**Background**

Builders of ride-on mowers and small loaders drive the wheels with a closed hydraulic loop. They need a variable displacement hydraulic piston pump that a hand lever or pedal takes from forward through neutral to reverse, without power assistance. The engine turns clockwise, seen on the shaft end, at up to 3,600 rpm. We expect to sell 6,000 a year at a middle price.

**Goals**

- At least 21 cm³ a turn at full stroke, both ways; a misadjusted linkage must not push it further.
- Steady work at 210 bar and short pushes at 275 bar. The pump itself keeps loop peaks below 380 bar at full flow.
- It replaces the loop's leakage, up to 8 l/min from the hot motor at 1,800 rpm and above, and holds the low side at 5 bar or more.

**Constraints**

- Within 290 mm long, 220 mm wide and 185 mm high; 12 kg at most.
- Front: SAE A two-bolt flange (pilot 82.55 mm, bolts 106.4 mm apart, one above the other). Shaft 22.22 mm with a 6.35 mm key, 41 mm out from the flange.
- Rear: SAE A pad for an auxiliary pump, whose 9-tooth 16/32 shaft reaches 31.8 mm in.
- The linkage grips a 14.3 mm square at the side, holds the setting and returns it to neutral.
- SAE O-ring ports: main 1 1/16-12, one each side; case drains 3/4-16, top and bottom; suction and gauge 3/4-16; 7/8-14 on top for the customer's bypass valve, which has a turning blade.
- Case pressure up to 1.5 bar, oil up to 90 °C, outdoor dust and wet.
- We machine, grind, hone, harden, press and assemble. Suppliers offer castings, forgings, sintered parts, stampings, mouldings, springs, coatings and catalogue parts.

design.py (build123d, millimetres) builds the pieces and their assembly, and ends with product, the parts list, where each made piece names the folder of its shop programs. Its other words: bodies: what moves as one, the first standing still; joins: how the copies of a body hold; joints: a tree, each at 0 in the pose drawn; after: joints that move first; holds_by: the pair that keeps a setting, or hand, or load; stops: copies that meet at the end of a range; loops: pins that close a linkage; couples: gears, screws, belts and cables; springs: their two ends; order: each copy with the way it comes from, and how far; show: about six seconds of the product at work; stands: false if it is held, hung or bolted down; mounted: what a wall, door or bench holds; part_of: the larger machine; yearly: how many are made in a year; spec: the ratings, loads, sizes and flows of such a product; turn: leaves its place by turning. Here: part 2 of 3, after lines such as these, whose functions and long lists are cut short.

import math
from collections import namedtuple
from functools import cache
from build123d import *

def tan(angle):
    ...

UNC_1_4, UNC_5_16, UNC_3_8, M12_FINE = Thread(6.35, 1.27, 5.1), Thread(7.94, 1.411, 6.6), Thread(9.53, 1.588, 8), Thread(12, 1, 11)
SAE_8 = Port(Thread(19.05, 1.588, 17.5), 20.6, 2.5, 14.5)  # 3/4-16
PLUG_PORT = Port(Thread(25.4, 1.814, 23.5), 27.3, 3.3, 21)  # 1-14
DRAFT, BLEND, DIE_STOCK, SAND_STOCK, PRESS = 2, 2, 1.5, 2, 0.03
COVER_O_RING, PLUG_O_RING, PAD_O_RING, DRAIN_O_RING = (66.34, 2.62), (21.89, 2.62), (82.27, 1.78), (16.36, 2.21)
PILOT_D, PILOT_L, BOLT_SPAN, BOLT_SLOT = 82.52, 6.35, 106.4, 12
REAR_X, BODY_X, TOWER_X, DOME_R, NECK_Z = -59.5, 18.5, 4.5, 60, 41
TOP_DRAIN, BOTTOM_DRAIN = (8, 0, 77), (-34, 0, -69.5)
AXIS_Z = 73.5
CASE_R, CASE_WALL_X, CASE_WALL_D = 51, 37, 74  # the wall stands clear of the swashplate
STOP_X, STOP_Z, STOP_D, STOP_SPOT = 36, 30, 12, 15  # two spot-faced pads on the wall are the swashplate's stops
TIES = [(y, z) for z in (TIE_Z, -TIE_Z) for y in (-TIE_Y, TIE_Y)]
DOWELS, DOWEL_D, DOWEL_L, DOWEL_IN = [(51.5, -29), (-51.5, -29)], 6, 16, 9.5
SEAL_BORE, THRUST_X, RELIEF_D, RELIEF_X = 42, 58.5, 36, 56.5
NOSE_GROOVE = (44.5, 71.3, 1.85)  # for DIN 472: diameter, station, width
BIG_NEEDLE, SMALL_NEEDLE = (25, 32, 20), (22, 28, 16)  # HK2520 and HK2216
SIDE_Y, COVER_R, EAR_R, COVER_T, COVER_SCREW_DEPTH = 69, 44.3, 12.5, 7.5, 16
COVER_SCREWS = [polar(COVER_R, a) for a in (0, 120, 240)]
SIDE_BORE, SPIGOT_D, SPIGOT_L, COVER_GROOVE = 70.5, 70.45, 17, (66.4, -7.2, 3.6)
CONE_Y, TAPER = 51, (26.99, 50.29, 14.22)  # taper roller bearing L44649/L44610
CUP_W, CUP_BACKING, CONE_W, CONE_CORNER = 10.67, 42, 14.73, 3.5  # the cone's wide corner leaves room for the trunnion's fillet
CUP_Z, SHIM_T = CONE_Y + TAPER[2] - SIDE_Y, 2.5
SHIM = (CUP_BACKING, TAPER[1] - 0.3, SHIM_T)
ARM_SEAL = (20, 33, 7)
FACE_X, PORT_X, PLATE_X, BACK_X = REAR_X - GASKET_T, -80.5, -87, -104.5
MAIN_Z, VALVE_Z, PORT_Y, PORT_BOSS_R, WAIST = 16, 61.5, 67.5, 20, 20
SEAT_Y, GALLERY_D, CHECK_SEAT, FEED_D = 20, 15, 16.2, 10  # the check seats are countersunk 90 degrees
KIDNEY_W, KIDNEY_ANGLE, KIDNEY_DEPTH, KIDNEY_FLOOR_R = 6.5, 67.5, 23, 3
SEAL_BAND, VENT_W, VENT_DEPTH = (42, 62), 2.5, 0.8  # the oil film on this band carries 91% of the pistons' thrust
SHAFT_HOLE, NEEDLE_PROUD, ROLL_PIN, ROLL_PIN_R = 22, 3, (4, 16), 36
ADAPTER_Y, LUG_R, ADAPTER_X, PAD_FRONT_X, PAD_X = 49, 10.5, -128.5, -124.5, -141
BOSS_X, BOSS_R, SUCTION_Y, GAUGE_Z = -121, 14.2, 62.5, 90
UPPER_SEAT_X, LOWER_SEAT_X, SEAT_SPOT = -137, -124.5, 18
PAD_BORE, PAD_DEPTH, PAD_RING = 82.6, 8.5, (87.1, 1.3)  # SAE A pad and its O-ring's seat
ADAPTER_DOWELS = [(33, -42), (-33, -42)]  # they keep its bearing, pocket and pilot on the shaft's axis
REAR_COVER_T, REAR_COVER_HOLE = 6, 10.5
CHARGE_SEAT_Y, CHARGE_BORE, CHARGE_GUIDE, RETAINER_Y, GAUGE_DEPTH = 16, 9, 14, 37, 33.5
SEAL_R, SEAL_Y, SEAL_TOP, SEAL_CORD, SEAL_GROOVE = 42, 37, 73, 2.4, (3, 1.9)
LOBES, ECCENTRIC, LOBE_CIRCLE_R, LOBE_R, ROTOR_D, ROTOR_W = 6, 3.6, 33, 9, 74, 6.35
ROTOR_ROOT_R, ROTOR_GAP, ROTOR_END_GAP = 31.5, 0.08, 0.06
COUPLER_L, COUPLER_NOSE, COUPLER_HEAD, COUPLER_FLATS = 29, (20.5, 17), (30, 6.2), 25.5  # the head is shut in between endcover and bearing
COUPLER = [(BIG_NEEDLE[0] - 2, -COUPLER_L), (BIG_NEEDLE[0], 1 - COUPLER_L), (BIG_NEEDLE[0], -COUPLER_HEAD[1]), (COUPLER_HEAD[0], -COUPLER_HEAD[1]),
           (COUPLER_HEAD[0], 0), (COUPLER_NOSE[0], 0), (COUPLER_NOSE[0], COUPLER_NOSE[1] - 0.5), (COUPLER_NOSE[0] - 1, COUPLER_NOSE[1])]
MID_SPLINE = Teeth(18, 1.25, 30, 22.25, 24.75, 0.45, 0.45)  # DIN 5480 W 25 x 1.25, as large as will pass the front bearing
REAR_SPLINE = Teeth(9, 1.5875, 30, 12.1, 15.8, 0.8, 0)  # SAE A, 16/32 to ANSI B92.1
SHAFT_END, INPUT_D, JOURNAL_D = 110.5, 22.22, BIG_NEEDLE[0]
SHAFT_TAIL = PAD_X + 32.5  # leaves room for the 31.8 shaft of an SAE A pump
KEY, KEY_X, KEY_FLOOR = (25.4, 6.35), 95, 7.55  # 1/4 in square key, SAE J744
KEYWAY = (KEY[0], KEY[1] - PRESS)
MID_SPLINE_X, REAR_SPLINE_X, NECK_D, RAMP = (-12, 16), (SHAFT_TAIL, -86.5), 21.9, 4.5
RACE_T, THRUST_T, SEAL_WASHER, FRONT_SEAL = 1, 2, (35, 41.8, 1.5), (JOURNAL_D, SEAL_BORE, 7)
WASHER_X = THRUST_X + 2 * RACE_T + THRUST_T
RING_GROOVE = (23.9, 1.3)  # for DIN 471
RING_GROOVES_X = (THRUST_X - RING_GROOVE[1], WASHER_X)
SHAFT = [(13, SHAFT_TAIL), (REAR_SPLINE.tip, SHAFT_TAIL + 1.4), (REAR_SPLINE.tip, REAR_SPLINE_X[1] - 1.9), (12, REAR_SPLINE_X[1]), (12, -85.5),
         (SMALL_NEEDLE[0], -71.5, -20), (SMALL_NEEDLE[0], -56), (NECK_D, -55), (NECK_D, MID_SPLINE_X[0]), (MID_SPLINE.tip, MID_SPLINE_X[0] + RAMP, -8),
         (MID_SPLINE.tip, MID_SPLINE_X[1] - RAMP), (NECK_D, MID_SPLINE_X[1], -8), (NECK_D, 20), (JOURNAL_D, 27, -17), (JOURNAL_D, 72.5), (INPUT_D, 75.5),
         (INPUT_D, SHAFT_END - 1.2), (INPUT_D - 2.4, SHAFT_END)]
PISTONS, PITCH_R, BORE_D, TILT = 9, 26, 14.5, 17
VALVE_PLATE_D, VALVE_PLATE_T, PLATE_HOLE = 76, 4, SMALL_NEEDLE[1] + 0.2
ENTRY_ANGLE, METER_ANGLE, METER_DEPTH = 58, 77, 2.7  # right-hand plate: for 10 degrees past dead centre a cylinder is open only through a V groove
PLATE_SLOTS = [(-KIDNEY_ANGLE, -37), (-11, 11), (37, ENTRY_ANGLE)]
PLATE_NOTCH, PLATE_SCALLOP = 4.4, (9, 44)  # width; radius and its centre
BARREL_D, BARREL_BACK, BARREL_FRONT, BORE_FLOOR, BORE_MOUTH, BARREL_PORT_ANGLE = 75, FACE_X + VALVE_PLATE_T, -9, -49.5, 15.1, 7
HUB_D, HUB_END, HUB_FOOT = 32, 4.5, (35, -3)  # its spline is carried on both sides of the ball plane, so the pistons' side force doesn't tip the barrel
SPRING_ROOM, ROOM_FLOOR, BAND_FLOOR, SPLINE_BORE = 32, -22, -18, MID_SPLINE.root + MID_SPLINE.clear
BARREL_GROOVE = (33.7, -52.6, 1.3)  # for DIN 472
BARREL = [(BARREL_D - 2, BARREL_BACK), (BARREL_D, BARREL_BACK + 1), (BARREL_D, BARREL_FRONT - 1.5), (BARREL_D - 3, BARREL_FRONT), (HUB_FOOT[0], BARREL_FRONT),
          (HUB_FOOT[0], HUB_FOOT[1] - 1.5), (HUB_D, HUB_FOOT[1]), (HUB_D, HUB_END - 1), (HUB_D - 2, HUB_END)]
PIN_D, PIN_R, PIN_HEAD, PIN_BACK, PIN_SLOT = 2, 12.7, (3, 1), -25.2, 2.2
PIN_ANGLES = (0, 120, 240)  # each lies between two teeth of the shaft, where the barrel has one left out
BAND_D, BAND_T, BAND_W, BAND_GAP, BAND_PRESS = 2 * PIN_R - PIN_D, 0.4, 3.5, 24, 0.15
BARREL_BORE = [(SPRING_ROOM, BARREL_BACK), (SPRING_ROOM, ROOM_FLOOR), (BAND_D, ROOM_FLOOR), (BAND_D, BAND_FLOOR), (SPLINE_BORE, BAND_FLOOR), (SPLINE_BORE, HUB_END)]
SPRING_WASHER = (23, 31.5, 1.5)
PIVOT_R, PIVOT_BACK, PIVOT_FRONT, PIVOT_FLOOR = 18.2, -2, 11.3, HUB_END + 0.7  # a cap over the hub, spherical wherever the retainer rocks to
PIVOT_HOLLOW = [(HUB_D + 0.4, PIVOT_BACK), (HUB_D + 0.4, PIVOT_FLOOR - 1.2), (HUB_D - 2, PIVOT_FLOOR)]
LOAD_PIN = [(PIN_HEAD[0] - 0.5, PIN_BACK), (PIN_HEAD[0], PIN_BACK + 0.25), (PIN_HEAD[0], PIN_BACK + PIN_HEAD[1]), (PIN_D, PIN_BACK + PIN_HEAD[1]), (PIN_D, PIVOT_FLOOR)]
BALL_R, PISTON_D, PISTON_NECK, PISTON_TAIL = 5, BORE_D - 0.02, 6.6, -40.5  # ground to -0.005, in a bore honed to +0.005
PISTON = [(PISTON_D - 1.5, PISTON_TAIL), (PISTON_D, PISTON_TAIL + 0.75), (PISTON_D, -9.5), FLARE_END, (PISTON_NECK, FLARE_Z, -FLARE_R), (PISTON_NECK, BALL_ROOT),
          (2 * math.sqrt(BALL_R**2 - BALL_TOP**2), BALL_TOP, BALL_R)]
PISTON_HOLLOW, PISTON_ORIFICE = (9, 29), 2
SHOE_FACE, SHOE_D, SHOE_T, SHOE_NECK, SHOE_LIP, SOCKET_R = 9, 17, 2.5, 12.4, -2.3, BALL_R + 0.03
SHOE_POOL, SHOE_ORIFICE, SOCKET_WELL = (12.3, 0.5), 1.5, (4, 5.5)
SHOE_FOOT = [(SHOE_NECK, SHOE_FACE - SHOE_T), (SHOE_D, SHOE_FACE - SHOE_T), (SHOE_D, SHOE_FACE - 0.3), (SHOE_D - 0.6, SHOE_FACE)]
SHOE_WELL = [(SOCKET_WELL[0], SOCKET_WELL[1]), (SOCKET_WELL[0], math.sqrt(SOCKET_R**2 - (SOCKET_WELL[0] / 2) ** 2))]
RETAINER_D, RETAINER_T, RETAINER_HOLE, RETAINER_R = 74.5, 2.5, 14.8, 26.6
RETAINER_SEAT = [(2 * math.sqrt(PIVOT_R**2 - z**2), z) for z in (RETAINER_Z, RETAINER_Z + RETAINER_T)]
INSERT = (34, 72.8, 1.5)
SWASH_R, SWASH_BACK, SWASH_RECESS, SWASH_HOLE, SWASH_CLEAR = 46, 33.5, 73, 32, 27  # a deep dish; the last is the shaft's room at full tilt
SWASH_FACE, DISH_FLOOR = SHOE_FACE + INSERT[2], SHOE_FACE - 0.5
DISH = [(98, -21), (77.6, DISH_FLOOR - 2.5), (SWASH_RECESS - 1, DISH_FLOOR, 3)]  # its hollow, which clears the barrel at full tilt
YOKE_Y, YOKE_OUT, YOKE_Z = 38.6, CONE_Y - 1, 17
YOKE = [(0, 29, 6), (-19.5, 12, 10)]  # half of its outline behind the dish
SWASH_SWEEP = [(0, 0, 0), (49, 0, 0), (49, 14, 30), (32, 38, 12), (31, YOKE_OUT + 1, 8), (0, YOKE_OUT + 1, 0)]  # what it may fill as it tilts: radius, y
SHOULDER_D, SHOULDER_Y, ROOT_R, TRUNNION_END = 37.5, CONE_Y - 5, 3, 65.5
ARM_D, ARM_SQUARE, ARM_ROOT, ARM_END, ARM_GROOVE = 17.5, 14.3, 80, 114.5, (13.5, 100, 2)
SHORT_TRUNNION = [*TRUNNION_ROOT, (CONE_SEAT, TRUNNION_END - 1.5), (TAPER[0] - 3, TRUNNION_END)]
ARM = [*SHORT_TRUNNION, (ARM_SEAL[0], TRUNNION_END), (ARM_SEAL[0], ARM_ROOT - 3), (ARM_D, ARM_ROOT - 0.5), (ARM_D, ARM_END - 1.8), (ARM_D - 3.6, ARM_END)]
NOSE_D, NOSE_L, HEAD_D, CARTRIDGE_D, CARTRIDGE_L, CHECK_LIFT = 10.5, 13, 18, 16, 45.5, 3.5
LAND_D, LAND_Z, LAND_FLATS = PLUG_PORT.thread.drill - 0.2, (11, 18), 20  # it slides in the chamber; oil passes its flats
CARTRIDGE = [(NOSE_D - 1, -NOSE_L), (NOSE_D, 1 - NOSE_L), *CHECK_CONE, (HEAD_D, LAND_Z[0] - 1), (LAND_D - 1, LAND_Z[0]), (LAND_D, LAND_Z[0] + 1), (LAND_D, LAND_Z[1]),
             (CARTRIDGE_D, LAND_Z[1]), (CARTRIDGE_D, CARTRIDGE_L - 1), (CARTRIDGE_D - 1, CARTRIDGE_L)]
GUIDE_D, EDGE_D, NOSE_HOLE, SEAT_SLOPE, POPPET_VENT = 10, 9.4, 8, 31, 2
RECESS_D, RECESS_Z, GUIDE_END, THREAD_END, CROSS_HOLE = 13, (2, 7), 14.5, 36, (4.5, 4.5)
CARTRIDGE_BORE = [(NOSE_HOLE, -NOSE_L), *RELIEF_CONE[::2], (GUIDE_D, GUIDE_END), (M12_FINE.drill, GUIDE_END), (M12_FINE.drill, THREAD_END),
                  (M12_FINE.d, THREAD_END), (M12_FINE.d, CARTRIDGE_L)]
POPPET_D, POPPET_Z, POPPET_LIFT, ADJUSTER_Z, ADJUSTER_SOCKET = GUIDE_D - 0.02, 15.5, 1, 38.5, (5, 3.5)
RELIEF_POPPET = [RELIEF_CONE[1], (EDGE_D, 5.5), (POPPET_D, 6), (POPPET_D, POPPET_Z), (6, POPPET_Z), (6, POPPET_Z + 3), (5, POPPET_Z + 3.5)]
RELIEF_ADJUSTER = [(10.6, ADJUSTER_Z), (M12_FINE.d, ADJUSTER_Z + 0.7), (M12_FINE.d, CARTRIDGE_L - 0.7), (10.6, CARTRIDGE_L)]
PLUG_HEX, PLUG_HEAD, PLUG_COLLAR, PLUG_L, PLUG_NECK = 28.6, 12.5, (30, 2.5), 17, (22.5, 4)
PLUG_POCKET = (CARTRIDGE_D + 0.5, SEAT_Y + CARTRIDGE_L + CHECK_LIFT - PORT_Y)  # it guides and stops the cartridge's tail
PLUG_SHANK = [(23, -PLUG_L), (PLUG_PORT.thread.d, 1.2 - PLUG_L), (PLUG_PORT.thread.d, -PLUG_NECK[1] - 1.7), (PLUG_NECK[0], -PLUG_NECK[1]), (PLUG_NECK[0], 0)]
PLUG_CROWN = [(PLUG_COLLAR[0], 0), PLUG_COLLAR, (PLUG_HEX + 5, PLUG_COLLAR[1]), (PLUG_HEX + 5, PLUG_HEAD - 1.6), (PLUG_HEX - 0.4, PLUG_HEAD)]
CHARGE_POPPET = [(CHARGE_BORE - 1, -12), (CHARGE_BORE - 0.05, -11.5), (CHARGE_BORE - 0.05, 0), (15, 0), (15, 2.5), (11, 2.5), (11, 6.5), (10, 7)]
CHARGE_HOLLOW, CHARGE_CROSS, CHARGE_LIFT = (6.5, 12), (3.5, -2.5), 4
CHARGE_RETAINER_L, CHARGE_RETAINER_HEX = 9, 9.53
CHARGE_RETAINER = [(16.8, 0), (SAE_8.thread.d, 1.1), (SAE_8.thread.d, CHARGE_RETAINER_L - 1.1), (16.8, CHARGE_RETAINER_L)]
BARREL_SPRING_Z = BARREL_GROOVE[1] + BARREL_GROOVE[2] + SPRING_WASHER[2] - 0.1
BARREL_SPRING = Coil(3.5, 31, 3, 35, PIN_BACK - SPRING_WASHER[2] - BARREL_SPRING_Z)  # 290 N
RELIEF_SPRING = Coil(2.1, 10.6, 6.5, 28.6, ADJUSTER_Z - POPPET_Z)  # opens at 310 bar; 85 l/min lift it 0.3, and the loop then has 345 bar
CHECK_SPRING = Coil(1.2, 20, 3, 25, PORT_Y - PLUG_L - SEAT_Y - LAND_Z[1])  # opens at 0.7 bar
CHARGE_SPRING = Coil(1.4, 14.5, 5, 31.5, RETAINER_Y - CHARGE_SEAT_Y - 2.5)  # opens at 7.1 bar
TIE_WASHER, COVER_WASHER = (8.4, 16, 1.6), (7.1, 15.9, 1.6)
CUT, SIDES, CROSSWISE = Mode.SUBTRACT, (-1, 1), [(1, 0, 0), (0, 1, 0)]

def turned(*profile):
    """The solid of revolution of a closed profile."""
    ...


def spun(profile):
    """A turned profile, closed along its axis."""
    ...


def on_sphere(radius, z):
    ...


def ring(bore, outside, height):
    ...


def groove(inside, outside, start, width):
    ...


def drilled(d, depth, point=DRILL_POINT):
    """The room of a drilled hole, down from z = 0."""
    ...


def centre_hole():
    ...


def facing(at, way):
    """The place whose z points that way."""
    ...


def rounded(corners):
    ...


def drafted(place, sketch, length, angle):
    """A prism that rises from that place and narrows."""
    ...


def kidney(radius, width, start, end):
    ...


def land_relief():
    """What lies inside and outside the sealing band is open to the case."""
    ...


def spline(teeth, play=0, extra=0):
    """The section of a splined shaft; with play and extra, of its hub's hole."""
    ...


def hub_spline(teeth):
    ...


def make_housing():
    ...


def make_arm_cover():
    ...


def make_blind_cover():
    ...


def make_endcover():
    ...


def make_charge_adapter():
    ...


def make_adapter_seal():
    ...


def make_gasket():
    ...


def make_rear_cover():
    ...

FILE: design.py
def make_drive_shaft():
    with BuildPart() as shaft:
        add(spun(SHAFT))
        for teeth, (start, end) in ((MID_SPLINE, MID_SPLINE_X), (REAR_SPLINE, REAR_SPLINE_X)):
            with BuildSketch(Plane.XY.offset(start)):
                Circle(teeth.tip)
                add(spline(teeth._replace(tip=teeth.tip + 0.2)), mode=CUT)
            extrude(amount=end - start, mode=CUT)
        for x in RING_GROOVES_X:
            add(groove(RING_GROOVE[0], JOURNAL_D + 1, x, RING_GROOVE[1]), mode=CUT)
        with BuildSketch(Plane.ZX.offset(KEY_FLOOR)):
            with Locations((KEY_X, 0)):
                SlotOverall(*KEYWAY)
        extrude(amount=KEY[1], mode=CUT)
        with Locations((0, 0, SHAFT_END), facing((0, 0, SHAFT_TAIL), (0, 0, -1))):
            add(centre_hole(), mode=CUT)
    return shaft.part

def swash_hollow():
    with BuildPart() as hollow:
        add(facing((0, 0, 0), (1, 0, 0)) * spun(DISH))
        for side in SIDES:
            split(bisect_by=Plane((DISH_FLOOR, side * YOKE_Y, 0), z_dir=(tan(DRAFT), side, 0)), keep=Keep.BOTTOM)
    return hollow.part


@cache
def swash_body():
    # The dish with a yoke at each side
    with BuildSketch() as plan:
        Circle(SWASH_R)
        y, z = polar(SWASH_R, 50)
        add(rounded([(y, z, 0), (-y, z, 0), (-YOKE_OUT, YOKE_Z, 5), (-YOKE_OUT, -YOKE_Z, 5), (-y, -z, 0), (y, -z, 0), (YOKE_OUT, -YOKE_Z, 5), (YOKE_OUT, YOKE_Z, 5)]))
    sweep_room = rounded(SWASH_SWEEP)
    with BuildPart() as body:
        for length in (SWASH_BACK + 1, -SWASH_BACK):
            add(drafted(Plane.YZ, plan.sketch, length, 1.2))
        revolve(sweep_room + mirror(sweep_room, Plane.XZ, mode=Mode.PRIVATE), Axis.Y, mode=Mode.INTERSECT)
        half = [(SWASH_BACK, CASE_R, 0), (0, CASE_R, 0), *YOKE]
        extrude(Plane.XZ * rounded(half + [(x, -z, r) for x, z, r in half[::-1]]), CONE_Y, both=True, mode=Mode.INTERSECT)
        add(swash_hollow(), mode=CUT)
    return body.part


def make_swashplate():
    axial = facing((0, 0, 0), (1, 0, 0))
    with BuildPart() as swash:
        add(swash_body())
        for side, profile in ((1, SHORT_TRUNNION), (-1, ARM)):
            with Locations(facing((0, 0, 0), (0, side, 0))):
                add(spun([(SHOULDER_D, SHOULDER_Y), *profile]))
                with Locations((0, 0, profile[-1][1])):
                    add(centre_hole(), mode=CUT)
        with Locations(facing((0, 0, 0), (0, -1, 0))):
            add(groove(ARM_GROOVE[0], ARM_D + 1, *ARM_GROOVE[1:]), mode=CUT)
        with BuildSketch(Plane.XZ.offset(ARM_ROOT)):
            Circle(ARM_D)
            Rectangle(ARM_SQUARE, ARM_SQUARE, rotation=45, mode=CUT)
        extrude(amount=ARM_END, mode=CUT)
        add(axial * spun([(SWASH_RECESS, 0), (SWASH_RECESS, SWASH_FACE), (SWASH_HOLE, SWASH_FACE), (SWASH_HOLE, 40)]), mode=CUT)
        with Locations(*[Rot(0, way * TILT, 0) * axial for way in SIDES]):  # the shaft's room, and the bevels that stop it on the housing
            add(spun([(SWASH_CLEAR, 0), (SWASH_CLEAR, STOP_X), (120, STOP_X), (120, 50)]), mode=CUT)
    return swash.part


def barrel_spline():
    """The barrel's spline, with a groove for a load pin in place of every sixth tooth."""
    with BuildSketch() as flat:
        add(hub_spline(MID_SPLINE))
        for angle in PIN_ANGLES:
            with Locations(Rot(0, 0, angle) * Pos(PIN_R - 1.5, 0)):
                Rectangle(2.4, 3.6)
                SlotCenterToCenter(3, PIN_SLOT)
    return flat.sketch


def make_barrel():
    with BuildPart() as barrel:
        add(turned(*BARREL, *BARREL_BORE[::-1]))
        add(groove(SPRING_ROOM - 1, *BARREL_GROOVE), mode=CUT)
        extrude(Pos(0, 0, ROOM_FLOOR) * barrel_spline(), HUB_END - ROOM_FLOOR, dir=(0, 0, 1), mode=CUT)
        extrude(Pos(0, 0, BARREL_BACK) * land_relief(), VENT_DEPTH, dir=(0, 0, 1), mode=CUT)
        with Locations((0, 0, BARREL_FRONT)):
            with PolarLocations(PITCH_R, PISTONS):
                add(drilled(BORE_D, BARREL_FRONT - BORE_FLOOR, 180) + drilled(BORE_D - 0.5, BARREL_FRONT - BORE_FLOOR + 1, 180), mode=CUT)
                add(drilled(BORE_MOUTH, 0.01, 90), mode=CUT)
        with BuildSketch(Plane.XY.offset(BARREL_BACK)):
            with PolarLocations(0, PISTONS):
                add(kidney(PITCH_R, KIDNEY_W, -BARREL_PORT_ANGLE, BARREL_PORT_ANGLE))
        extrude(amount=BORE_FLOOR - BARREL_BACK, mode=CUT)
    return barrel.part


def meter_line():
    """The root of a metering groove, from its point down into the slot."""
    return Edge.make_line((*polar(PITCH_R, METER_ANGLE), VALVE_PLATE_T), (*polar(PITCH_R, ENTRY_ANGLE), VALVE_PLATE_T - METER_DEPTH))

def meter_groove():
    point, end = meter_line() @ 0, meter_line() @ 1
    top = end + Vector(0, 0, METER_DEPTH)
    aside = (top - point).normalized().cross(Vector(0, 0, 1.05 * METER_DEPTH))
    return loft([Vertex(point), Face(Wire.make_polygon([end, top + aside, top - aside]))], mode=Mode.PRIVATE)

def make_valve_plate():
    with BuildPart() as plate:
        with BuildSketch():
            Circle(VALVE_PLATE_D / 2)
            Circle(PLATE_HOLE / 2, mode=CUT)
            with PolarLocations(0, 2):
                for start, end in PLATE_SLOTS:
                    add(kidney(PITCH_R, KIDNEY_W, start, end), mode=CUT)
            SlotCenterPoint((0, -ROLL_PIN_R - 3), (0, -ROLL_PIN_R), PLATE_NOTCH, mode=CUT)
            with Locations((0, PLATE_SCALLOP[1])):
                Circle(PLATE_SCALLOP[0], mode=CUT)
        extrude(amount=VALVE_PLATE_T)
        with PolarLocations(0, 2):
            add(meter_groove(), mode=CUT)
    return plate.part


def make_piston():
    with BuildPart() as piston:
        add(spun(PISTON))
        with Locations(facing((0, 0, PISTON_TAIL), (0, 0, -1))):
            add(drilled(*PISTON_HOLLOW) + drilled(PISTON_ORIFICE, 50), mode=CUT)
    return piston.part


def shoe(skirt):
    with BuildPart() as part:
        add(turned((0, SOCKET_WELL[1]), *SHOE_WELL, *skirt, *SHOE_FOOT, (0, SHOE_FACE)))
        with Locations((0, 0, SHOE_FACE)):
            add(drilled(*SHOE_POOL, 180) + drilled(SHOE_ORIFICE, SHOE_FACE), mode=CUT)
    return part.part


def make_shoe():
    lip = 2 * math.sqrt(SOCKET_R**2 - SHOE_LIP**2)
    return shoe([(lip, SHOE_LIP, -SOCKET_R), (lip + 1.6, SHOE_LIP), (SHOE_NECK, 0)])


def make_shoe_retainer():
    with BuildPart() as plate:
        (back, z0), (front, z1) = RETAINER_SEAT
        add(turned((back, z0), (RETAINER_D, z0), (RETAINER_D, z1), (front, z1)))
        Sphere(PIVOT_R, mode=CUT)
        with PolarLocations(RETAINER_R, PISTONS):
            Cylinder(RETAINER_HOLE / 2, 2 * SHOE_FACE, mode=CUT)
    return plate.part


def make_retainer_pivot():
    with BuildPart() as pivot:
        add(spun([on_sphere(PIVOT_R, PIVOT_BACK), (*on_sphere(PIVOT_R, PIVOT_FRONT), PIVOT_R)]))
        add(spun(PIVOT_HOLLOW), mode=CUT)
        extrude(hub_spline(MID_SPLINE), PIVOT_R, both=True, mode=CUT)
    return pivot.part


def make_load_pin():
    return spun(LOAD_PIN)


def make_pin_retainer():
    with BuildPart() as band:
        with BuildSketch(Plane.XZ):
            with Locations((BAND_D / 2 + BAND_PRESS, 0)):
                Rectangle(BAND_T, BAND_W, align=(Align.MAX, Align.MIN))
        revolve(axis=Axis.Z, revolution_arc=360 - BAND_GAP)
    return band.part


def rotor_point(angle):
    """On the curve that the outer rotor's lobes leave free: a trochoid, less their radius."""
    big, small = Vector(polar(LOBE_CIRCLE_R, angle)), Vector(polar(ECCENTRIC, (LOBES + 1) * angle))
    return big + small - (big + small * (LOBES + 1)).normalized() * (LOBE_R + ROTOR_GAP)


def double_flat(d, across):
    with BuildSketch() as flat:
        Circle(d / 2)
        Rectangle(across, d, mode=Mode.INTERSECT)
    return flat.sketch


def make_inner_rotor():
    with BuildPart() as rotor:
        with BuildSketch():
            with BuildLine():
                for angle in range(0, 360, 5):
                    ThreePointArc(*[rotor_point(angle + step) for step in (0, 2.5, 5)])
            make_face()
            add(double_flat(COUPLER_HEAD[0] + 0.2, COUPLER_FLATS + 0.2), rotation=90, mode=CUT)
        extrude(amount=ROTOR_W - ROTOR_END_GAP)
    return rotor.part


def outer_rotor_hole():
    with BuildSketch() as flat:
        Circle(ROTOR_ROOT_R)
        with PolarLocations(LOBE_CIRCLE_R, LOBES + 1):
            Circle(LOBE_R, mode=CUT)
        fillet([v for v in flat.vertices() if math.hypot(v.X, v.Y) > ROTOR_ROOT_R - 0.01], 1)
    return flat.sketch


def make_outer_rotor():
    with BuildPart() as rotor:
        with BuildSketch():
            Circle(ROTOR_D / 2 - ROTOR_GAP)
            add(outer_rotor_hole(), mode=CUT)
        extrude(amount=ROTOR_W - ROTOR_END_GAP)
    return rotor.part


def make_coupler():
    with BuildPart() as coupler:
        add(spun(COUPLER))
        extrude(hub_spline(REAR_SPLINE), COUPLER_L, both=True, mode=CUT)
        with GridLocations(COUPLER_FLATS + 5, 0, 2, 1):
            Box(5, COUPLER_HEAD[0], 2 * ROTOR_W, mode=CUT)
    return coupler.part


def make_relief_body():
    with BuildPart() as body:
        add(spun(CARTRIDGE))
        add(spun(CARTRIDGE_BORE), mode=CUT)
        add(spun([(RECESS_D, z) for z in RECESS_Z]), mode=CUT)
        with Locations(*[facing((0, 0, CROSS_HOLE[1]), way) for way in CROSSWISE]):
            Cylinder(CROSS_HOLE[0] / 2, HEAD_D + 1, mode=CUT)
        with GridLocations(LAND_FLATS + 5, 0, 2, 1):
            Box(5, LAND_D, 2 * CARTRIDGE_L, mode=CUT)
    return body.part


def make_relief_poppet():
    with BuildPart() as poppet:
        add(spun(RELIEF_POPPET))
        Cylinder(POPPET_VENT / 2, 2 * CARTRIDGE_L, mode=CUT)
    return poppet.part


def make_relief_adjuster():
    across, depth = ADJUSTER_SOCKET
    with BuildPart() as adjuster:
        add(socket_head(RELIEF_ADJUSTER, across, depth))
        with Locations((0, 0, CARTRIDGE_L)):
            add(drilled(across, depth + 0.5), mode=CUT)
    return adjuster.part


def make_valve_plug():
    with BuildPart() as plug:
        with BuildSketch():
            RegularPolygon(PLUG_HEX / 2, 6, major_radius=False)
        extrude(amount=PLUG_HEAD)
        add(spun(PLUG_CROWN), mode=Mode.INTERSECT)
        add(spun(PLUG_SHANK))
        add(spun([(PLUG_POCKET[0], -PLUG_L), PLUG_POCKET]), mode=CUT)
    return plug.part


def make_charge_poppet():
    with BuildPart() as poppet:
        add(spun(CHARGE_POPPET))
        with Locations(facing((0, 0, CHARGE_POPPET[0][1]), (0, 0, -1))):
            add(drilled(*CHARGE_HOLLOW), mode=CUT)
        with Locations(*[facing((0, 0, CHARGE_CROSS[1]), way) for way in CROSSWISE]):
            Cylinder(CHARGE_CROSS[0] / 2, CHARGE_BORE + 1, mode=CUT)
    return poppet.part


def make_charge_retainer():
    with BuildPart() as retainer:
        add(spun(CHARGE_RETAINER))
        with BuildSketch():
            RegularPolygon(CHARGE_RETAINER_HEX / 2, 6, major_radius=False)
        extrude(amount=CHARGE_RETAINER_L, mode=CUT)
    return retainer.part


def make_bearing_shim():
    return ring(*SHIM)


def make_swash_insert():
    return ring(*INSERT)


def make_seal_washer():
    return ring(*SEAL_WASHER)


def make_spring_washer():
    return ring(*SPRING_WASHER)


def make_spring(coil):
    return ring(coil.outer - 2 * coil.wire, coil.outer, coil.fitted)


# Bought parts
def make_needle_cup(bore, outside, width):
    return turned((bore + 1, 0), (outside - 1, 0), (outside, 0.8), (outside, width - 0.8), (outside - 1, width), (bore + 1, width),
                  (bore + 1, width - 1), (outside - 2, width - 1), (outside - 2, 1), (bore + 1, 1))


def make_needles(bore, outside, width):
    needle = (outside - bore) / 2 - 1
    with BuildPart() as cage:
        add(groove(bore + 0.6 * needle, bore + 1.5 * needle, 1.1, width - 2.2))
        with Locations((0, 0, width / 2)):
            with PolarLocations((bore + needle) / 2, 26):
                Cylinder(needle / 2 - 0.01, width - 3.6)
    return cage.part


def make_taper_cup():
    return turned((41, 0), (TAPER[1] - 2.6, 0), (TAPER[1], 1.3, 1.3), (TAPER[1], CUP_W), (46.3, CUP_W))


def make_taper_cone():
    """The inner ring with its crown of rollers."""
    bore, _, back = TAPER
    return turned((bore, back - CONE_W), (34, back - CONE_W), (34, 1.2), (41.5, 1.2), (46.7, 11.5), (39, 12.2), (39, back),
                  (bore + 2 * CONE_CORNER, back), (bore, back - CONE_CORNER, CONE_CORNER))


def make_lip_seal(shaft, outside, width):
    """The air side lies on z = 0."""
    return turned((shaft + 1, 0), (outside - 1, 0), (outside, 0.7), (outside, width - 0.7), (outside - 1, width), (outside - 4, width), (outside - 4, 2),
                  (shaft + 4.5, 2), (shaft + 4.5, width - 0.5), (shaft + 3, width - 0.5), (shaft - 0.6, width - 2), (shaft + 2, 2), (shaft - 0.2, 0.5))


def make_o_ring(bore, cord):
    return Torus((bore + cord) / 2, cord / 2)


def make_circlip(groove_d, thickness, width, lug, gap):
    """Width and lug are positive for a shaft's ring, negative for a bore's."""
    r, way = groove_d / 2, math.copysign(1, width)
    with BuildPart() as clip:
        with BuildSketch():
            Circle(r)
            band = Pos(0, 0.2 * abs(width) * way) * Circle(r + 0.8 * width, mode=Mode.PRIVATE)
            if way > 0:
                add(band - Circle(r, mode=Mode.PRIVATE), mode=Mode.REPLACE)
            else:
                add(band, mode=CUT)
            with Locations(*[Rot(0, 0, side * math.degrees((gap + abs(lug)) / 2 / r)) * Pos(0, -r - lug / 2 - 0.1 * way) for side in SIDES]):
                Circle(abs(lug) / 2 - 0.1)
                Circle(abs(lug) / 5, mode=CUT)
            Rectangle(gap, 2 * groove_d, align=(Align.CENTER, Align.MAX), mode=CUT)
        extrude(amount=thickness)
    return clip.part


def make_cap_screw(d, across, head, length):
    with BuildPart() as screw:
        with BuildSketch():
            RegularPolygon(across / 2, 6, major_radius=False)
        extrude(amount=head)
        add(spun([(16, 0), (16, head - 1), (across - 0.3, head)]), mode=Mode.INTERSECT)
        add(spun([(d - 1.4, -length), (d, 0.7 - length), (d, 0)]))
    return screw.part


def socket_head(profile, across, depth):
    with BuildPart() as screw:
        add(spun(profile))
        with BuildSketch(Plane.XY.offset(profile[-1][1])):
            RegularPolygon(across / 2, 6, major_radius=False)
        extrude(amount=-depth, mode=CUT)
    return screw.part


def make_low_head_screw():
    return socket_head([(8, -19.1), (UNC_3_8.d, -18.4), (UNC_3_8.d, 0), (14.3, 0), (14.3, 4.2), (13.1, 4.8)], 4.76, 3)


def make_drain_plug():
    return socket_head([(17, -11), (SAE_8.thread.d, -10), (SAE_8.thread.d, -3.5), (16.4, -2.5), (16.4, 0), (22.2, 0), (22.2, 3.5), (21.2, 4)], 7.94, 6)


def make_key():
    with BuildPart() as key:
        with BuildSketch():
            SlotOverall(*KEY)
        extrude(amount=KEY[1])
        chamfer(key.edges().group_by(Axis.Z)[-1], 0.4)
    return key.part


def make_dowel():
    return spun([(DOWEL_D - 0.6, 0), (DOWEL_D, 1.2), (DOWEL_D, DOWEL_L - 0.5), (DOWEL_D - 1, DOWEL_L)])


def make_roll_pin():
    with BuildPart() as pin:
        add(ring(ROLL_PIN[0] - 1.6, *ROLL_PIN))
        Box(0.5, ROLL_PIN[0], ROLL_PIN[1], align=(Align.CENTER, Align.MAX, Align.MIN), mode=CUT)
    return pin.part


CENTRE = Pos(0, 0, AXIS_Z)
PISTON_AT = [polar(PITCH_R, 360 * k / PISTONS) for k in range(PISTONS)]


def along(x=0, y=0, z=0, way=1):
    """A place whose z runs along the shaft."""
    return CENTRE * facing((x, y, z), (way, 0, 0))


def across(side, y, x=0, z=0, way=1):
    """A place on that side whose z runs outward."""
    return CENTRE * facing((x, side * y, z), (0, side * way, 0))


def valve(side, z=0):
    return across(side, SEAT_Y + z, PORT_X, VALVE_Z)


def charge(z=0):
    return across(-1, CHARGE_SEAT_Y + z, BOSS_X, VALVE_Z)


def tie(y, z):
    return along(UPPER_SEAT_X if z > 0 else LOWER_SEAT_X, y, z, -1)


ON_WASHER = Pos(0, 0, TIE_WASHER[2])
COVER_SEATS = [across(side, SIDE_Y + COVER_T) * Pos(at) for side in SIDES for at in COVER_SCREWS]
DOWEL_PLACES = [along(REAR_X + DOWEL_IN, y, z, -1) for y, z in DOWELS] + [along(BACK_X - DOWEL_IN, y, z) for y, z in ADAPTER_DOWELS]
DRAIN = CENTRE * facing(BOTTOM_DRAIN, (0, 0, -1))
ROTOR_X = BACK_X - ROTOR_W + ROTOR_END_GAP / 2
NEEDLES_X = (CASE_WALL_X - 0.3, BACK_X - ROTOR_W - 0.8 - BIG_NEEDLE[2])
REAR_NEEDLES_X = FACE_X + NEEDLE_PROUD - SMALL_NEEDLE[2]
UP = Rot(0, 0, 90)

if __name__ == "__main__":
    piston, slipper, short_screw = make_piston(), make_shoe(), make_cap_screw(UNC_1_4.d, 11.1, 4, 22.2)
    assembly = Compound(children=[
        CENTRE * make_housing(),  # Housing-1
        CENTRE * make_endcover(),  # Endcover-1
        CENTRE * make_charge_adapter(),  # Charge adapter-1
        across(-1, SIDE_Y) * make_arm_cover(),  # Arm cover-1
        across(1, SIDE_Y) * make_blind_cover(),  # Blind cover-1
        along(FACE_X) * make_gasket(),  # Gasket-1
        along(BACK_X - SEAL_GROOVE[1] / 2) * make_adapter_seal(),  # Adapter seal-1
        along(PAD_X, way=-1) * make_rear_cover(),  # Rear cover-1
        along() * make_drive_shaft(),  # Drive shaft-1
        CENTRE * make_swashplate(),  # Swashplate-1
        along(SHOE_FACE) * make_swash_insert(),  # Swash insert-1
        across(-1, SIDE_Y + CUP_Z) * make_bearing_shim(),  # Bearing shim-1
        along() * make_barrel(),  # Barrel-1
        along(FACE_X) * make_valve_plate(),  # Valve plate-1
        *[along(0, y, z) * piston for y, z in PISTON_AT],  # Piston
        *[along(0, y, z) * slipper for y, z in PISTON_AT],  # Shoe
        along() * make_shoe_retainer(),  # Shoe retainer-1
        along() * make_retainer_pivot(),  # Retainer pivot-1
        *[along(0, *polar(PIN_R, a)) * make_load_pin() for a in PIN_ANGLES],  # Load pin
        along(BAND_FLOOR - BAND_W) * Rot(0, 0, 60 + BAND_GAP / 2) * make_pin_retainer(),  # Pin retainer-1
        *[along(x) * make_spring_washer() for x in (PIN_BACK - SPRING_WASHER[2], BARREL_SPRING_Z - SPRING_WASHER[2])],  # Spring washer
        along(BARREL_SPRING_Z) * make_spring(BARREL_SPRING),  # Barrel spring-1
        along(BARREL_GROOVE[1]) * make_circlip(BARREL_GROOVE[0], 1.2, -3.2, -5.4, 6.6),  # Barrel ring-1
        along(ROTOR_X) * UP * make_inner_rotor(),  # Inner rotor-1
        along(ROTOR_X, 0, ECCENTRIC) * UP * make_outer_rotor(),  # Outer rotor-1
        along(BACK_X - 0.1) * make_coupler(),  # Coupler-1
        *[valve(side) * make_relief_body() for side in SIDES],  # Relief body
        *[valve(side) * make_relief_poppet() for side in SIDES],  # Relief poppet

        *[valve(side) * make_relief_adjuster() for side in SIDES],  # Relief adjuster
        *[valve(side, POPPET_Z) * make_spring(RELIEF_SPRING) for side in SIDES],  # Relief spring

        *[valve(side, LAND_Z[1]) * make_spring(CHECK_SPRING) for side in SIDES],  # Check spring
        *[valve(side, PORT_Y - SEAT_Y) * make_valve_plug() for side in SIDES],  # Valve plug
        *[valve(side, PORT_Y - SEAT_Y - 1.5) * make_o_ring(*PLUG_O_RING) for side in SIDES],  # Plug O-ring
        charge() * make_charge_poppet(),  # Charge poppet-1
        charge(2.5) * make_spring(CHARGE_SPRING),  # Charge spring-1
        charge(RETAINER_Y - CHARGE_SEAT_Y) * make_charge_retainer(),  # Charge retainer-1
        *[along(x) * make_needle_cup(*BIG_NEEDLE) for x in NEEDLES_X],  # Large needle cup
        *[along(x) * make_needles(*BIG_NEEDLE) for x in NEEDLES_X],  # Large needles
        along(REAR_NEEDLES_X) * make_needle_cup(*SMALL_NEEDLE),  # Small needle cup-1
        along(REAR_NEEDLES_X) * make_needles(*SMALL_NEEDLE),  # Small needles-1
        *[across(side, SIDE_Y + CUP_Z, way=-1) * make_taper_cup() for side in SIDES],  # Bearing cup
        *[across(side, SIDE_Y + CUP_Z, way=-1) * make_taper_cone() for side in SIDES],  # Bearing cone
        *[along(x) * ring(JOURNAL_D + 0.1, 41.7, RACE_T) for x in (THRUST_X, WASHER_X - RACE_T)],  # Thrust race
        along(THRUST_X + RACE_T) * ring(JOURNAL_D + 0.1, 41.7, THRUST_T),  # Thrust bearing-1
        *[along(x + 0.05) * make_circlip(RING_GROOVE[0], 1.2, 3, 4.4, 4.2) for x in RING_GROOVES_X],  # Shaft ring
        along(WASHER_X) * make_seal_washer(),  # Seal washer-1
        along(NOSE_GROOVE[1], way=-1) * make_lip_seal(*FRONT_SEAL),  # Shaft seal-1
        along(NOSE_GROOVE[1]) * make_circlip(NOSE_GROOVE[0], 1.75, -4.1, -5.9, 7.1),  # Nose ring-1
        across(-1, SIDE_Y + COVER_T, way=-1) * make_lip_seal(*ARM_SEAL),  # Arm seal-1
        *[across(side, SIDE_Y + COVER_GROOVE[1] + COVER_GROOVE[2] / 2) * make_o_ring(*COVER_O_RING) for side in SIDES],  # Cover O-ring
        along(PAD_X + PAD_RING[1] / 2) * make_o_ring(*PAD_O_RING),  # Pad O-ring-1
        *[seat * ring(*COVER_WASHER) for seat in COVER_SEATS],  # Cover washer
        *[tie(*at) * ring(*TIE_WASHER) for at in TIES],  # Washer
        *[seat * ON_WASHER * UP * short_screw for seat in COVER_SEATS],  # Cover screw
        *[tie(*at) * ON_WASHER * make_cap_screw(UNC_5_16.d, 12.7, 5.2, 95.3) for at in TIES[:2]],  # Upper screw
        *[tie(*at) * ON_WASHER * make_cap_screw(UNC_5_16.d, 12.7, 5.2, 82.6) for at in TIES[2:]],  # Lower screw
        *[along(PAD_X - REAR_COVER_T, side * BOLT_SPAN / 2, way=-1) * make_low_head_screw() for side in SIDES],  # Pad screw
        *[place * make_dowel() for place in DOWEL_PLACES],  # Dowel
        along(FACE_X + 3 - ROLL_PIN[1], 0, -ROLL_PIN_R) * make_roll_pin(),  # Roll pin-1
        DRAIN * make_drain_plug(),  # Drain plug-1
        DRAIN * Pos(0, 0, -1.2) * make_o_ring(*DRAIN_O_RING),  # Drain O-ring-1
        CENTRE * Pos(KEY_X, 0, KEY_FLOOR) * make_key(),  # Key-1
    ])


def copies(name, count, first=1):
    return [f"{name}-{k}" for k in range(first, count + 1)]


def made(name, material, finish, **more):
    return {name: {"folder": name.lower().replace(" ", "_"), "material": material, "finish": finish, **more}}


def bought(name, sold_as, material, finish, **more):
    return {name: {"bought": sold_as, "material": material, "finish": finish, **more}}


def threads(thread, start, end, male=True):
    return [{"male": male, "d": thread.d, "pitch": thread.pitch, "from": [0, 0, start], "to": [0, 0, end]}]


def bore_thread(thread, start, end):
    return {"male": False, "d": thread.d, "pitch": thread.pitch, "from": start, "to": end}


def at(place):
    return list(place.position)


def put(names, way=None, travel=60, **more):
    return {"put": [names] if isinstance(names, str) else names, **({"from": way, "travel": travel} if way else {}), **more}


def group(name, *steps):
    return {"group": name, "steps": list(steps)}


def flow(bar, inlet, outlet, joint, lift, bore):
    return {"of": "oil", "bar": bar, "in": inlet, "out": outlet, "open": {joint: lift}, "shut": {joint: 0}, "bore": bore}


GAUGE_MOUTH, SUCTION_MOUTH = [BOSS_X, 0, AXIS_Z + GAUGE_Z - 5], [BOSS_X, 5 - SUCTION_Y, AXIS_Z + VALVE_Z]
MAIN_MOUTH = {side: [PORT_X, side * (PORT_Y - 5), AXIS_Z + MAIN_Z] for side in SIDES}
FRONT, BACK, TOP, NEAR, FAR = [1, 0, 0], [-1, 0, 0], [0, 0, 1], [0, -1, 0], [0, 1, 0]
OUTWARD = list(zip((1, 2), SIDES, (NEAR, FAR)))
NUMBERS = range(1, PISTONS + 1)
STROKE, OFF_PITCH = 2 * PITCH_R * tan(TILT), RETAINER_R / PITCH_R - 1
GREY, STEEL, BLACK, RUBBER = "light grey paint", "ground steel", "blackened steel", "black rubber"
HARD, FREE_CUTTING = "case-hardening steel 16MnCr5", "free-cutting steel 11SMnPb30"

product = {
    "name": "Variable displacement axial piston pump",
    "yearly": 6000,
    "part_of": "hydrostatic drive of a mower or small loader",
    "stands": False,
    "mounted": ["Housing-1"],
    # Its ports stand open as delivered: the machine's builder fits the hoses, and plugs for the gauge and bypass ports.
    "pieces": {
        # The aluminium castings are solution treated and aged to T6 before they are machined
        **made("Housing", "aluminium A356", "cast aluminium"),
        **made("Arm cover", "aluminium A356", "cast aluminium"),
        **made("Blind cover", "aluminium A356", "cast aluminium"),
        **made("Endcover", "ductile iron EN-GJS-600-3", GREY, threads=[bore_thread(PLUG_PORT.thread, [PORT_X, side * PORT_Y, VALVE_Z], [PORT_X, side * (PORT_Y - PLUG_PORT.length), VALVE_Z]) for side in SIDES]),
        **made("Charge adapter", "aluminium A356", "cast aluminium", threads=[bore_thread(SAE_8.thread, [BOSS_X, -SUCTION_Y, VALVE_Z], [BOSS_X, 2 - RETAINER_Y, VALVE_Z])]),
        **made("Gasket", "card", "grey card"),  # oil-proof fibre sheet
        **made("Adapter seal", "rubber NBR", RUBBER),
        **made("Rear cover", "aluminium 5754", GREY),
        **made("Drive shaft", HARD, STEEL),
        **made("Swashplate", "alloy steel 42CrMo4", "dark grey steel"),  # quenched and tempered
        **made("Swash insert", "spring steel", STEEL),
        **made("Bearing shim", "steel C45", STEEL),
        **made("Barrel", "ductile iron", "cast iron"),
        **made("Valve plate", "phosphor bronze", "bronze"),
        **made("Piston", HARD, STEEL),
        **made("Shoe", "phosphor bronze", "bronze", set=True),
        **made("Shoe retainer", "steel C45", "steel"),
        **made("Retainer pivot", "sintered steel", STEEL),
        **made("Load pin", "bolt steel 23MnB4", "steel"),
        **made("Pin retainer", "spring steel", "steel", flexible=True),
        **made("Spring washer", "spring steel", "steel"),
        **made("Seal washer", "steel DC01", "steel"),
        **made("Inner rotor", "sintered steel", STEEL),
        **made("Outer rotor", "sintered steel", STEEL),
        **made("Coupler", HARD, STEEL),
        **made("Relief body", HARD, STEEL, threads=threads(M12_FINE, THREAD_END, CARTRIDGE_L, False)),
        **made("Relief poppet", HARD, STEEL),
        **made("Relief adjuster", FREE_CUTTING, "steel", threads=threads(M12_FINE, ADJUSTER_Z, CARTRIDGE_L)),
        # The valve plugs, tie screws and pad screws have a zinc flake coating, and so has the arm outside its seal
        **made("Valve plug", FREE_CUTTING, "zinc steel", threads=threads(PLUG_PORT.thread, -PLUG_L, -PLUG_NECK[1])),
        **made("Charge poppet", FREE_CUTTING, "steel"),
        **made("Charge retainer", FREE_CUTTING, "steel", threads=threads(SAE_8.thread, 0, CHARGE_RETAINER_L)),
        **made("Barrel spring", "spring steel", "steel"),
        **made("Relief spring", "spring steel", "steel"),
        **made("Check spring", "spring steel", "steel"),
        **made("Charge spring", "spring steel", "steel"),
        **bought("Large needle cup", "needle roller bearing HK 2520 with crowned needles, drawn cup, 25 x 32 x 20", "case-hardened sheet steel", "bright steel"),
        **bought("Large needles", "needle roller bearing HK 2520 with crowned needles, drawn cup, 25 x 32 x 20", "bearing steel 100Cr6", "bright steel"),
        **bought("Small needle cup", "needle roller bearing HK 2216 with crowned needles, drawn cup, 22 x 28 x 16", "case-hardened sheet steel", "bright steel"),
        **bought("Small needles", "needle roller bearing HK 2216 with crowned needles, drawn cup, 22 x 28 x 16", "bearing steel 100Cr6", "bright steel"),
        **bought("Bearing cup", "taper roller bearing L44649/L44610 with crowned rollers, 26.99 x 50.29 x 14.22", "bearing steel 100Cr6", STEEL),
        **bought("Bearing cone", "taper roller bearing L44649/L44610 with crowned rollers, 26.99 x 50.29 x 14.22", "bearing steel 100Cr6", STEEL),
        **bought("Thrust race", "thrust washer AS 2542, 25 x 42 x 1", "bearing steel 100Cr6", STEEL),
        **bought("Thrust bearing", "needle roller thrust cage AXK 2542, 25 x 42 x 2", "bearing steel 100Cr6", "bright steel"),
        **bought("Shaft ring", "shaft circlip DIN 471 25 x 1.2, groove 23.9 x 1.3", "spring steel", BLACK, flexible=True),
        **bought("Nose ring", "bore circlip DIN 472 42 x 1.75, groove 44.5 x 1.85", "spring steel", BLACK, flexible=True),
        **bought("Barrel ring", "bore circlip DIN 472 32 x 1.2, groove 33.7 x 1.3", "spring steel", BLACK, flexible=True),
        # The shaft seal's steel case passes outward thrust from the washer to the nose ring; it is drawn as one with its lip
        **bought("Shaft seal", "rotary shaft seal 25 x 42 x 7, steel case with inner cap, pressure lip for 2 bar, nbr", "rubber NBR", RUBBER),
        **bought("Arm seal", "rotary shaft seal 20 x 33 x 7, pressure type TCV for 2 bar, nbr", "rubber NBR", RUBBER),
        **bought("Cover O-ring", "O-ring 66.34 x 2.62, AS568-146, NBR", "rubber NBR", RUBBER),
        **bought("Plug O-ring", "O-ring 21.89 x 2.62, AS568-118, NBR", "rubber NBR", RUBBER),
        **bought("Pad O-ring", "O-ring 82.27 x 1.78, AS568-042, NBR", "rubber NBR", RUBBER),
        **bought("Drain O-ring", "O-ring 16.36 x 2.21, NBR", "rubber NBR", RUBBER),
        "Washer": {"bought": "ISO7089 M8", "finish": "zinc steel"},
        **bought("Cover screw", "hexagon cap screw 1/4-20 x 7/8, grade 8", "steel", "zinc steel", threads=threads(UNC_1_4, 0, -22.2)),
        **bought("Cover washer", "flat washer 1/4 SAE, 7.1 x 15.9 x 1.6", "steel", "zinc steel"),
        **bought("Upper screw", "hexagon cap screw 5/16-18 x 3 3/4, grade 8, zinc flake coated", "steel", "zinc steel", threads=threads(UNC_5_16, -73, -95.3)),
        **bought("Lower screw", "hexagon cap screw 5/16-18 x 3 1/4, grade 8, zinc flake coated", "steel", "zinc steel", threads=threads(UNC_5_16, -60, -82.6)),
        **bought("Pad screw", "low head socket cap screw 3/8-16 x 3/4, zinc flake coated", "steel", "zinc steel", threads=threads(UNC_3_8, 0, -19.1)),
        **bought("Drain plug", "hollow hexagon O-ring plug 3/4-16, SAE J514", "steel", "zinc steel", threads=threads(SAE_8.thread, -3.5, -11)),
        **bought("Dowel", "hardened dowel pin 6 m6 x 16, steel, ISO 8734", "hardened steel, 60 HRC", STEEL),
        **bought("Roll pin", "slotted spring pin ISO 8752 4 x 16, heavy duty", "spring steel", BLACK, flexible=True),
        **bought("Key", "parallel key 1/4 x 1/4 x 1 in, round ends", "steel C45", BLACK),
    },
    "bodies": {
        "case": ["Housing-1"],
        # Barrel, pivot and coupler float on their splines; needles and rollers go round at about half speed
        "shaft": ["Drive shaft-1", "Key-1", *copies("Shaft ring", 2), *copies("Large needles", 2), "Small needles-1", "Barrel-1", "Barrel spring-1", "Barrel ring-1",
                  *copies("Spring washer", 2), *copies("Load pin", 3), "Pin retainer-1", "Retainer pivot-1", "Coupler-1", "Inner rotor-1"],
        "swashplate": ["Swashplate-1", "Swash insert-1", *copies("Bearing cone", 2)],
        "retainer": ["Shoe retainer-1"],
        "outer rotor": ["Outer rotor-1"],
        **{f"piston {k}": [f"Piston-{k}"] for k in NUMBERS},
        **{f"shoe {k}": [f"Shoe-{k}"] for k in NUMBERS},
        **{f"cartridge {k}": [f"Relief body-{k}", f"Relief adjuster-{k}"] for k in (1, 2)},
        **{f"poppet {k}": [f"Relief poppet-{k}"] for k in (1, 2)},
        "charge poppet": ["Charge poppet-1"],
    },
    "joins": [
        ["Large needle cup-1", "Housing-1", "press"], ["Large needle cup-2", "Charge adapter-1", "press"], ["Small needle cup-1", "Endcover-1", "press"],
        ["Bearing cup-2", "Blind cover-1", "press"], ["Shaft seal-1", "Housing-1", "press"], ["Arm seal-1", "Arm cover-1", "press"],
        ["Roll pin-1", "Endcover-1", "press"], ["Key-1", "Drive shaft-1", "press"],
        ["Pin retainer-1", "Barrel-1", "clamp"],  # a split band that springs outward in its seat
        # Thread-locking compound keeps and seals the settings of the reliefs
        ["Charge retainer-1", "Charge adapter-1", "glue"], *[[f"Relief adjuster-{k}", f"Relief body-{k}", "glue"] for k in (1, 2)],
        *[[name, "Swashplate-1", "press"] for name in copies("Bearing cone", 2)],
        *[[name, "Housing-1", "press"] for name in copies("Dowel", 2)],
        *[[name, "Charge adapter-1", "press"] for name in copies("Dowel", 4, 3)],
    ],
    "joints": [
        # The shaft turns at any tilt, but the pistons stroke only once the arm has moved
        {"name": "drive", "type": "hinge", "on": "case", "moves": "shaft", "at": at(CENTRE), "axis": BACK, "after": {"arm": TILT}},
        # Under load the driver holds the arm, through the machine's linkage; at rest the retainer's friction keeps it, which the barrel spring presses on its pivot
        {"name": "arm", "type": "hinge", "on": "case", "moves": "swashplate", "at": at(CENTRE), "axis": FAR, "range": [-TILT, TILT],
         "holds_by": ["Shoe retainer-1", "Retainer pivot-1"]},
        # The retainer rocks on the pivot's ball, and the shoes drag it round
        {"name": "retainer", "type": "hinge", "on": "swashplate", "moves": "retainer", "at": at(CENTRE), "axis": BACK},
        {"name": "gerotor", "type": "hinge", "on": "case", "moves": "outer rotor", "at": at(along(ROTOR_X, 0, ECCENTRIC)), "axis": BACK},
        *[{"name": f"stroke {k}", "type": "slide", "on": "shaft", "moves": f"piston {k}", "at": at(along(0, y, z)), "axis": FRONT, "range": [-STROKE / 2 - 0.05, STROKE / 2 + 0.05]}
          for k, (y, z) in zip(NUMBERS, PISTON_AT)],
        # Every shoe slides and spins freely on the insert, within its hole in the retainer
        {"name": "slip 1", "type": "slide", "on": "retainer", "moves": "shoe 1", "at": at(along(0, *PISTON_AT[0])), "axis": FAR, "range": [-0.5, 1.7]},
        *[{"name": f"slip {k}", "type": "turn-slide", "on": "retainer", "moves": f"shoe {k}", "at": at(CENTRE), "axis": [0, y / PITCH_R, z / PITCH_R], "about": FRONT,
           "range": {"slide": [-0.5, 1.7], "turn": [-3, 3]}} for k, (y, z) in zip(NUMBERS[1:], PISTON_AT[1:])],
        *[{"name": f"check {k}", "type": "slide", "on": "case", "moves": f"cartridge {k}", "at": at(valve(side)), "axis": way, "range": [0, CHECK_LIFT], "holds_by": "load"} for k, side, way in OUTWARD],
        # The poppets' ranges go well past their lifts at full flow (0.3 for the main reliefs); only their springs, gone solid, would stop them
        *[{"name": f"relief {k}", "type": "slide", "on": f"cartridge {k}", "moves": f"poppet {k}", "at": at(valve(side, POPPET_Z)), "axis": way, "range": [0, POPPET_LIFT], "holds_by": "load"}
          for k, side, way in OUTWARD],
        {"name": "charge relief", "type": "slide", "on": "case", "moves": "charge poppet", "at": at(charge()), "axis": NEAR, "range": [0, CHARGE_LIFT], "holds_by": "load"},
    ],
    "stops": [{"joint": "arm", "at": side * TILT, "between": ["Swashplate-1", "Housing-1"]} for side in SIDES],
    "loops": [{"type": "ball", "between": [f"piston {k}", f"shoe {k}"], "at": at(along(0, y, z))} for k, (y, z) in zip(NUMBERS, PISTON_AT)],
    "couples": [{"follows": "gerotor", "drive": "drive", "ratio": LOBES / (LOBES + 1), "between": ["Outer rotor-1", "Inner rotor-1"]}],
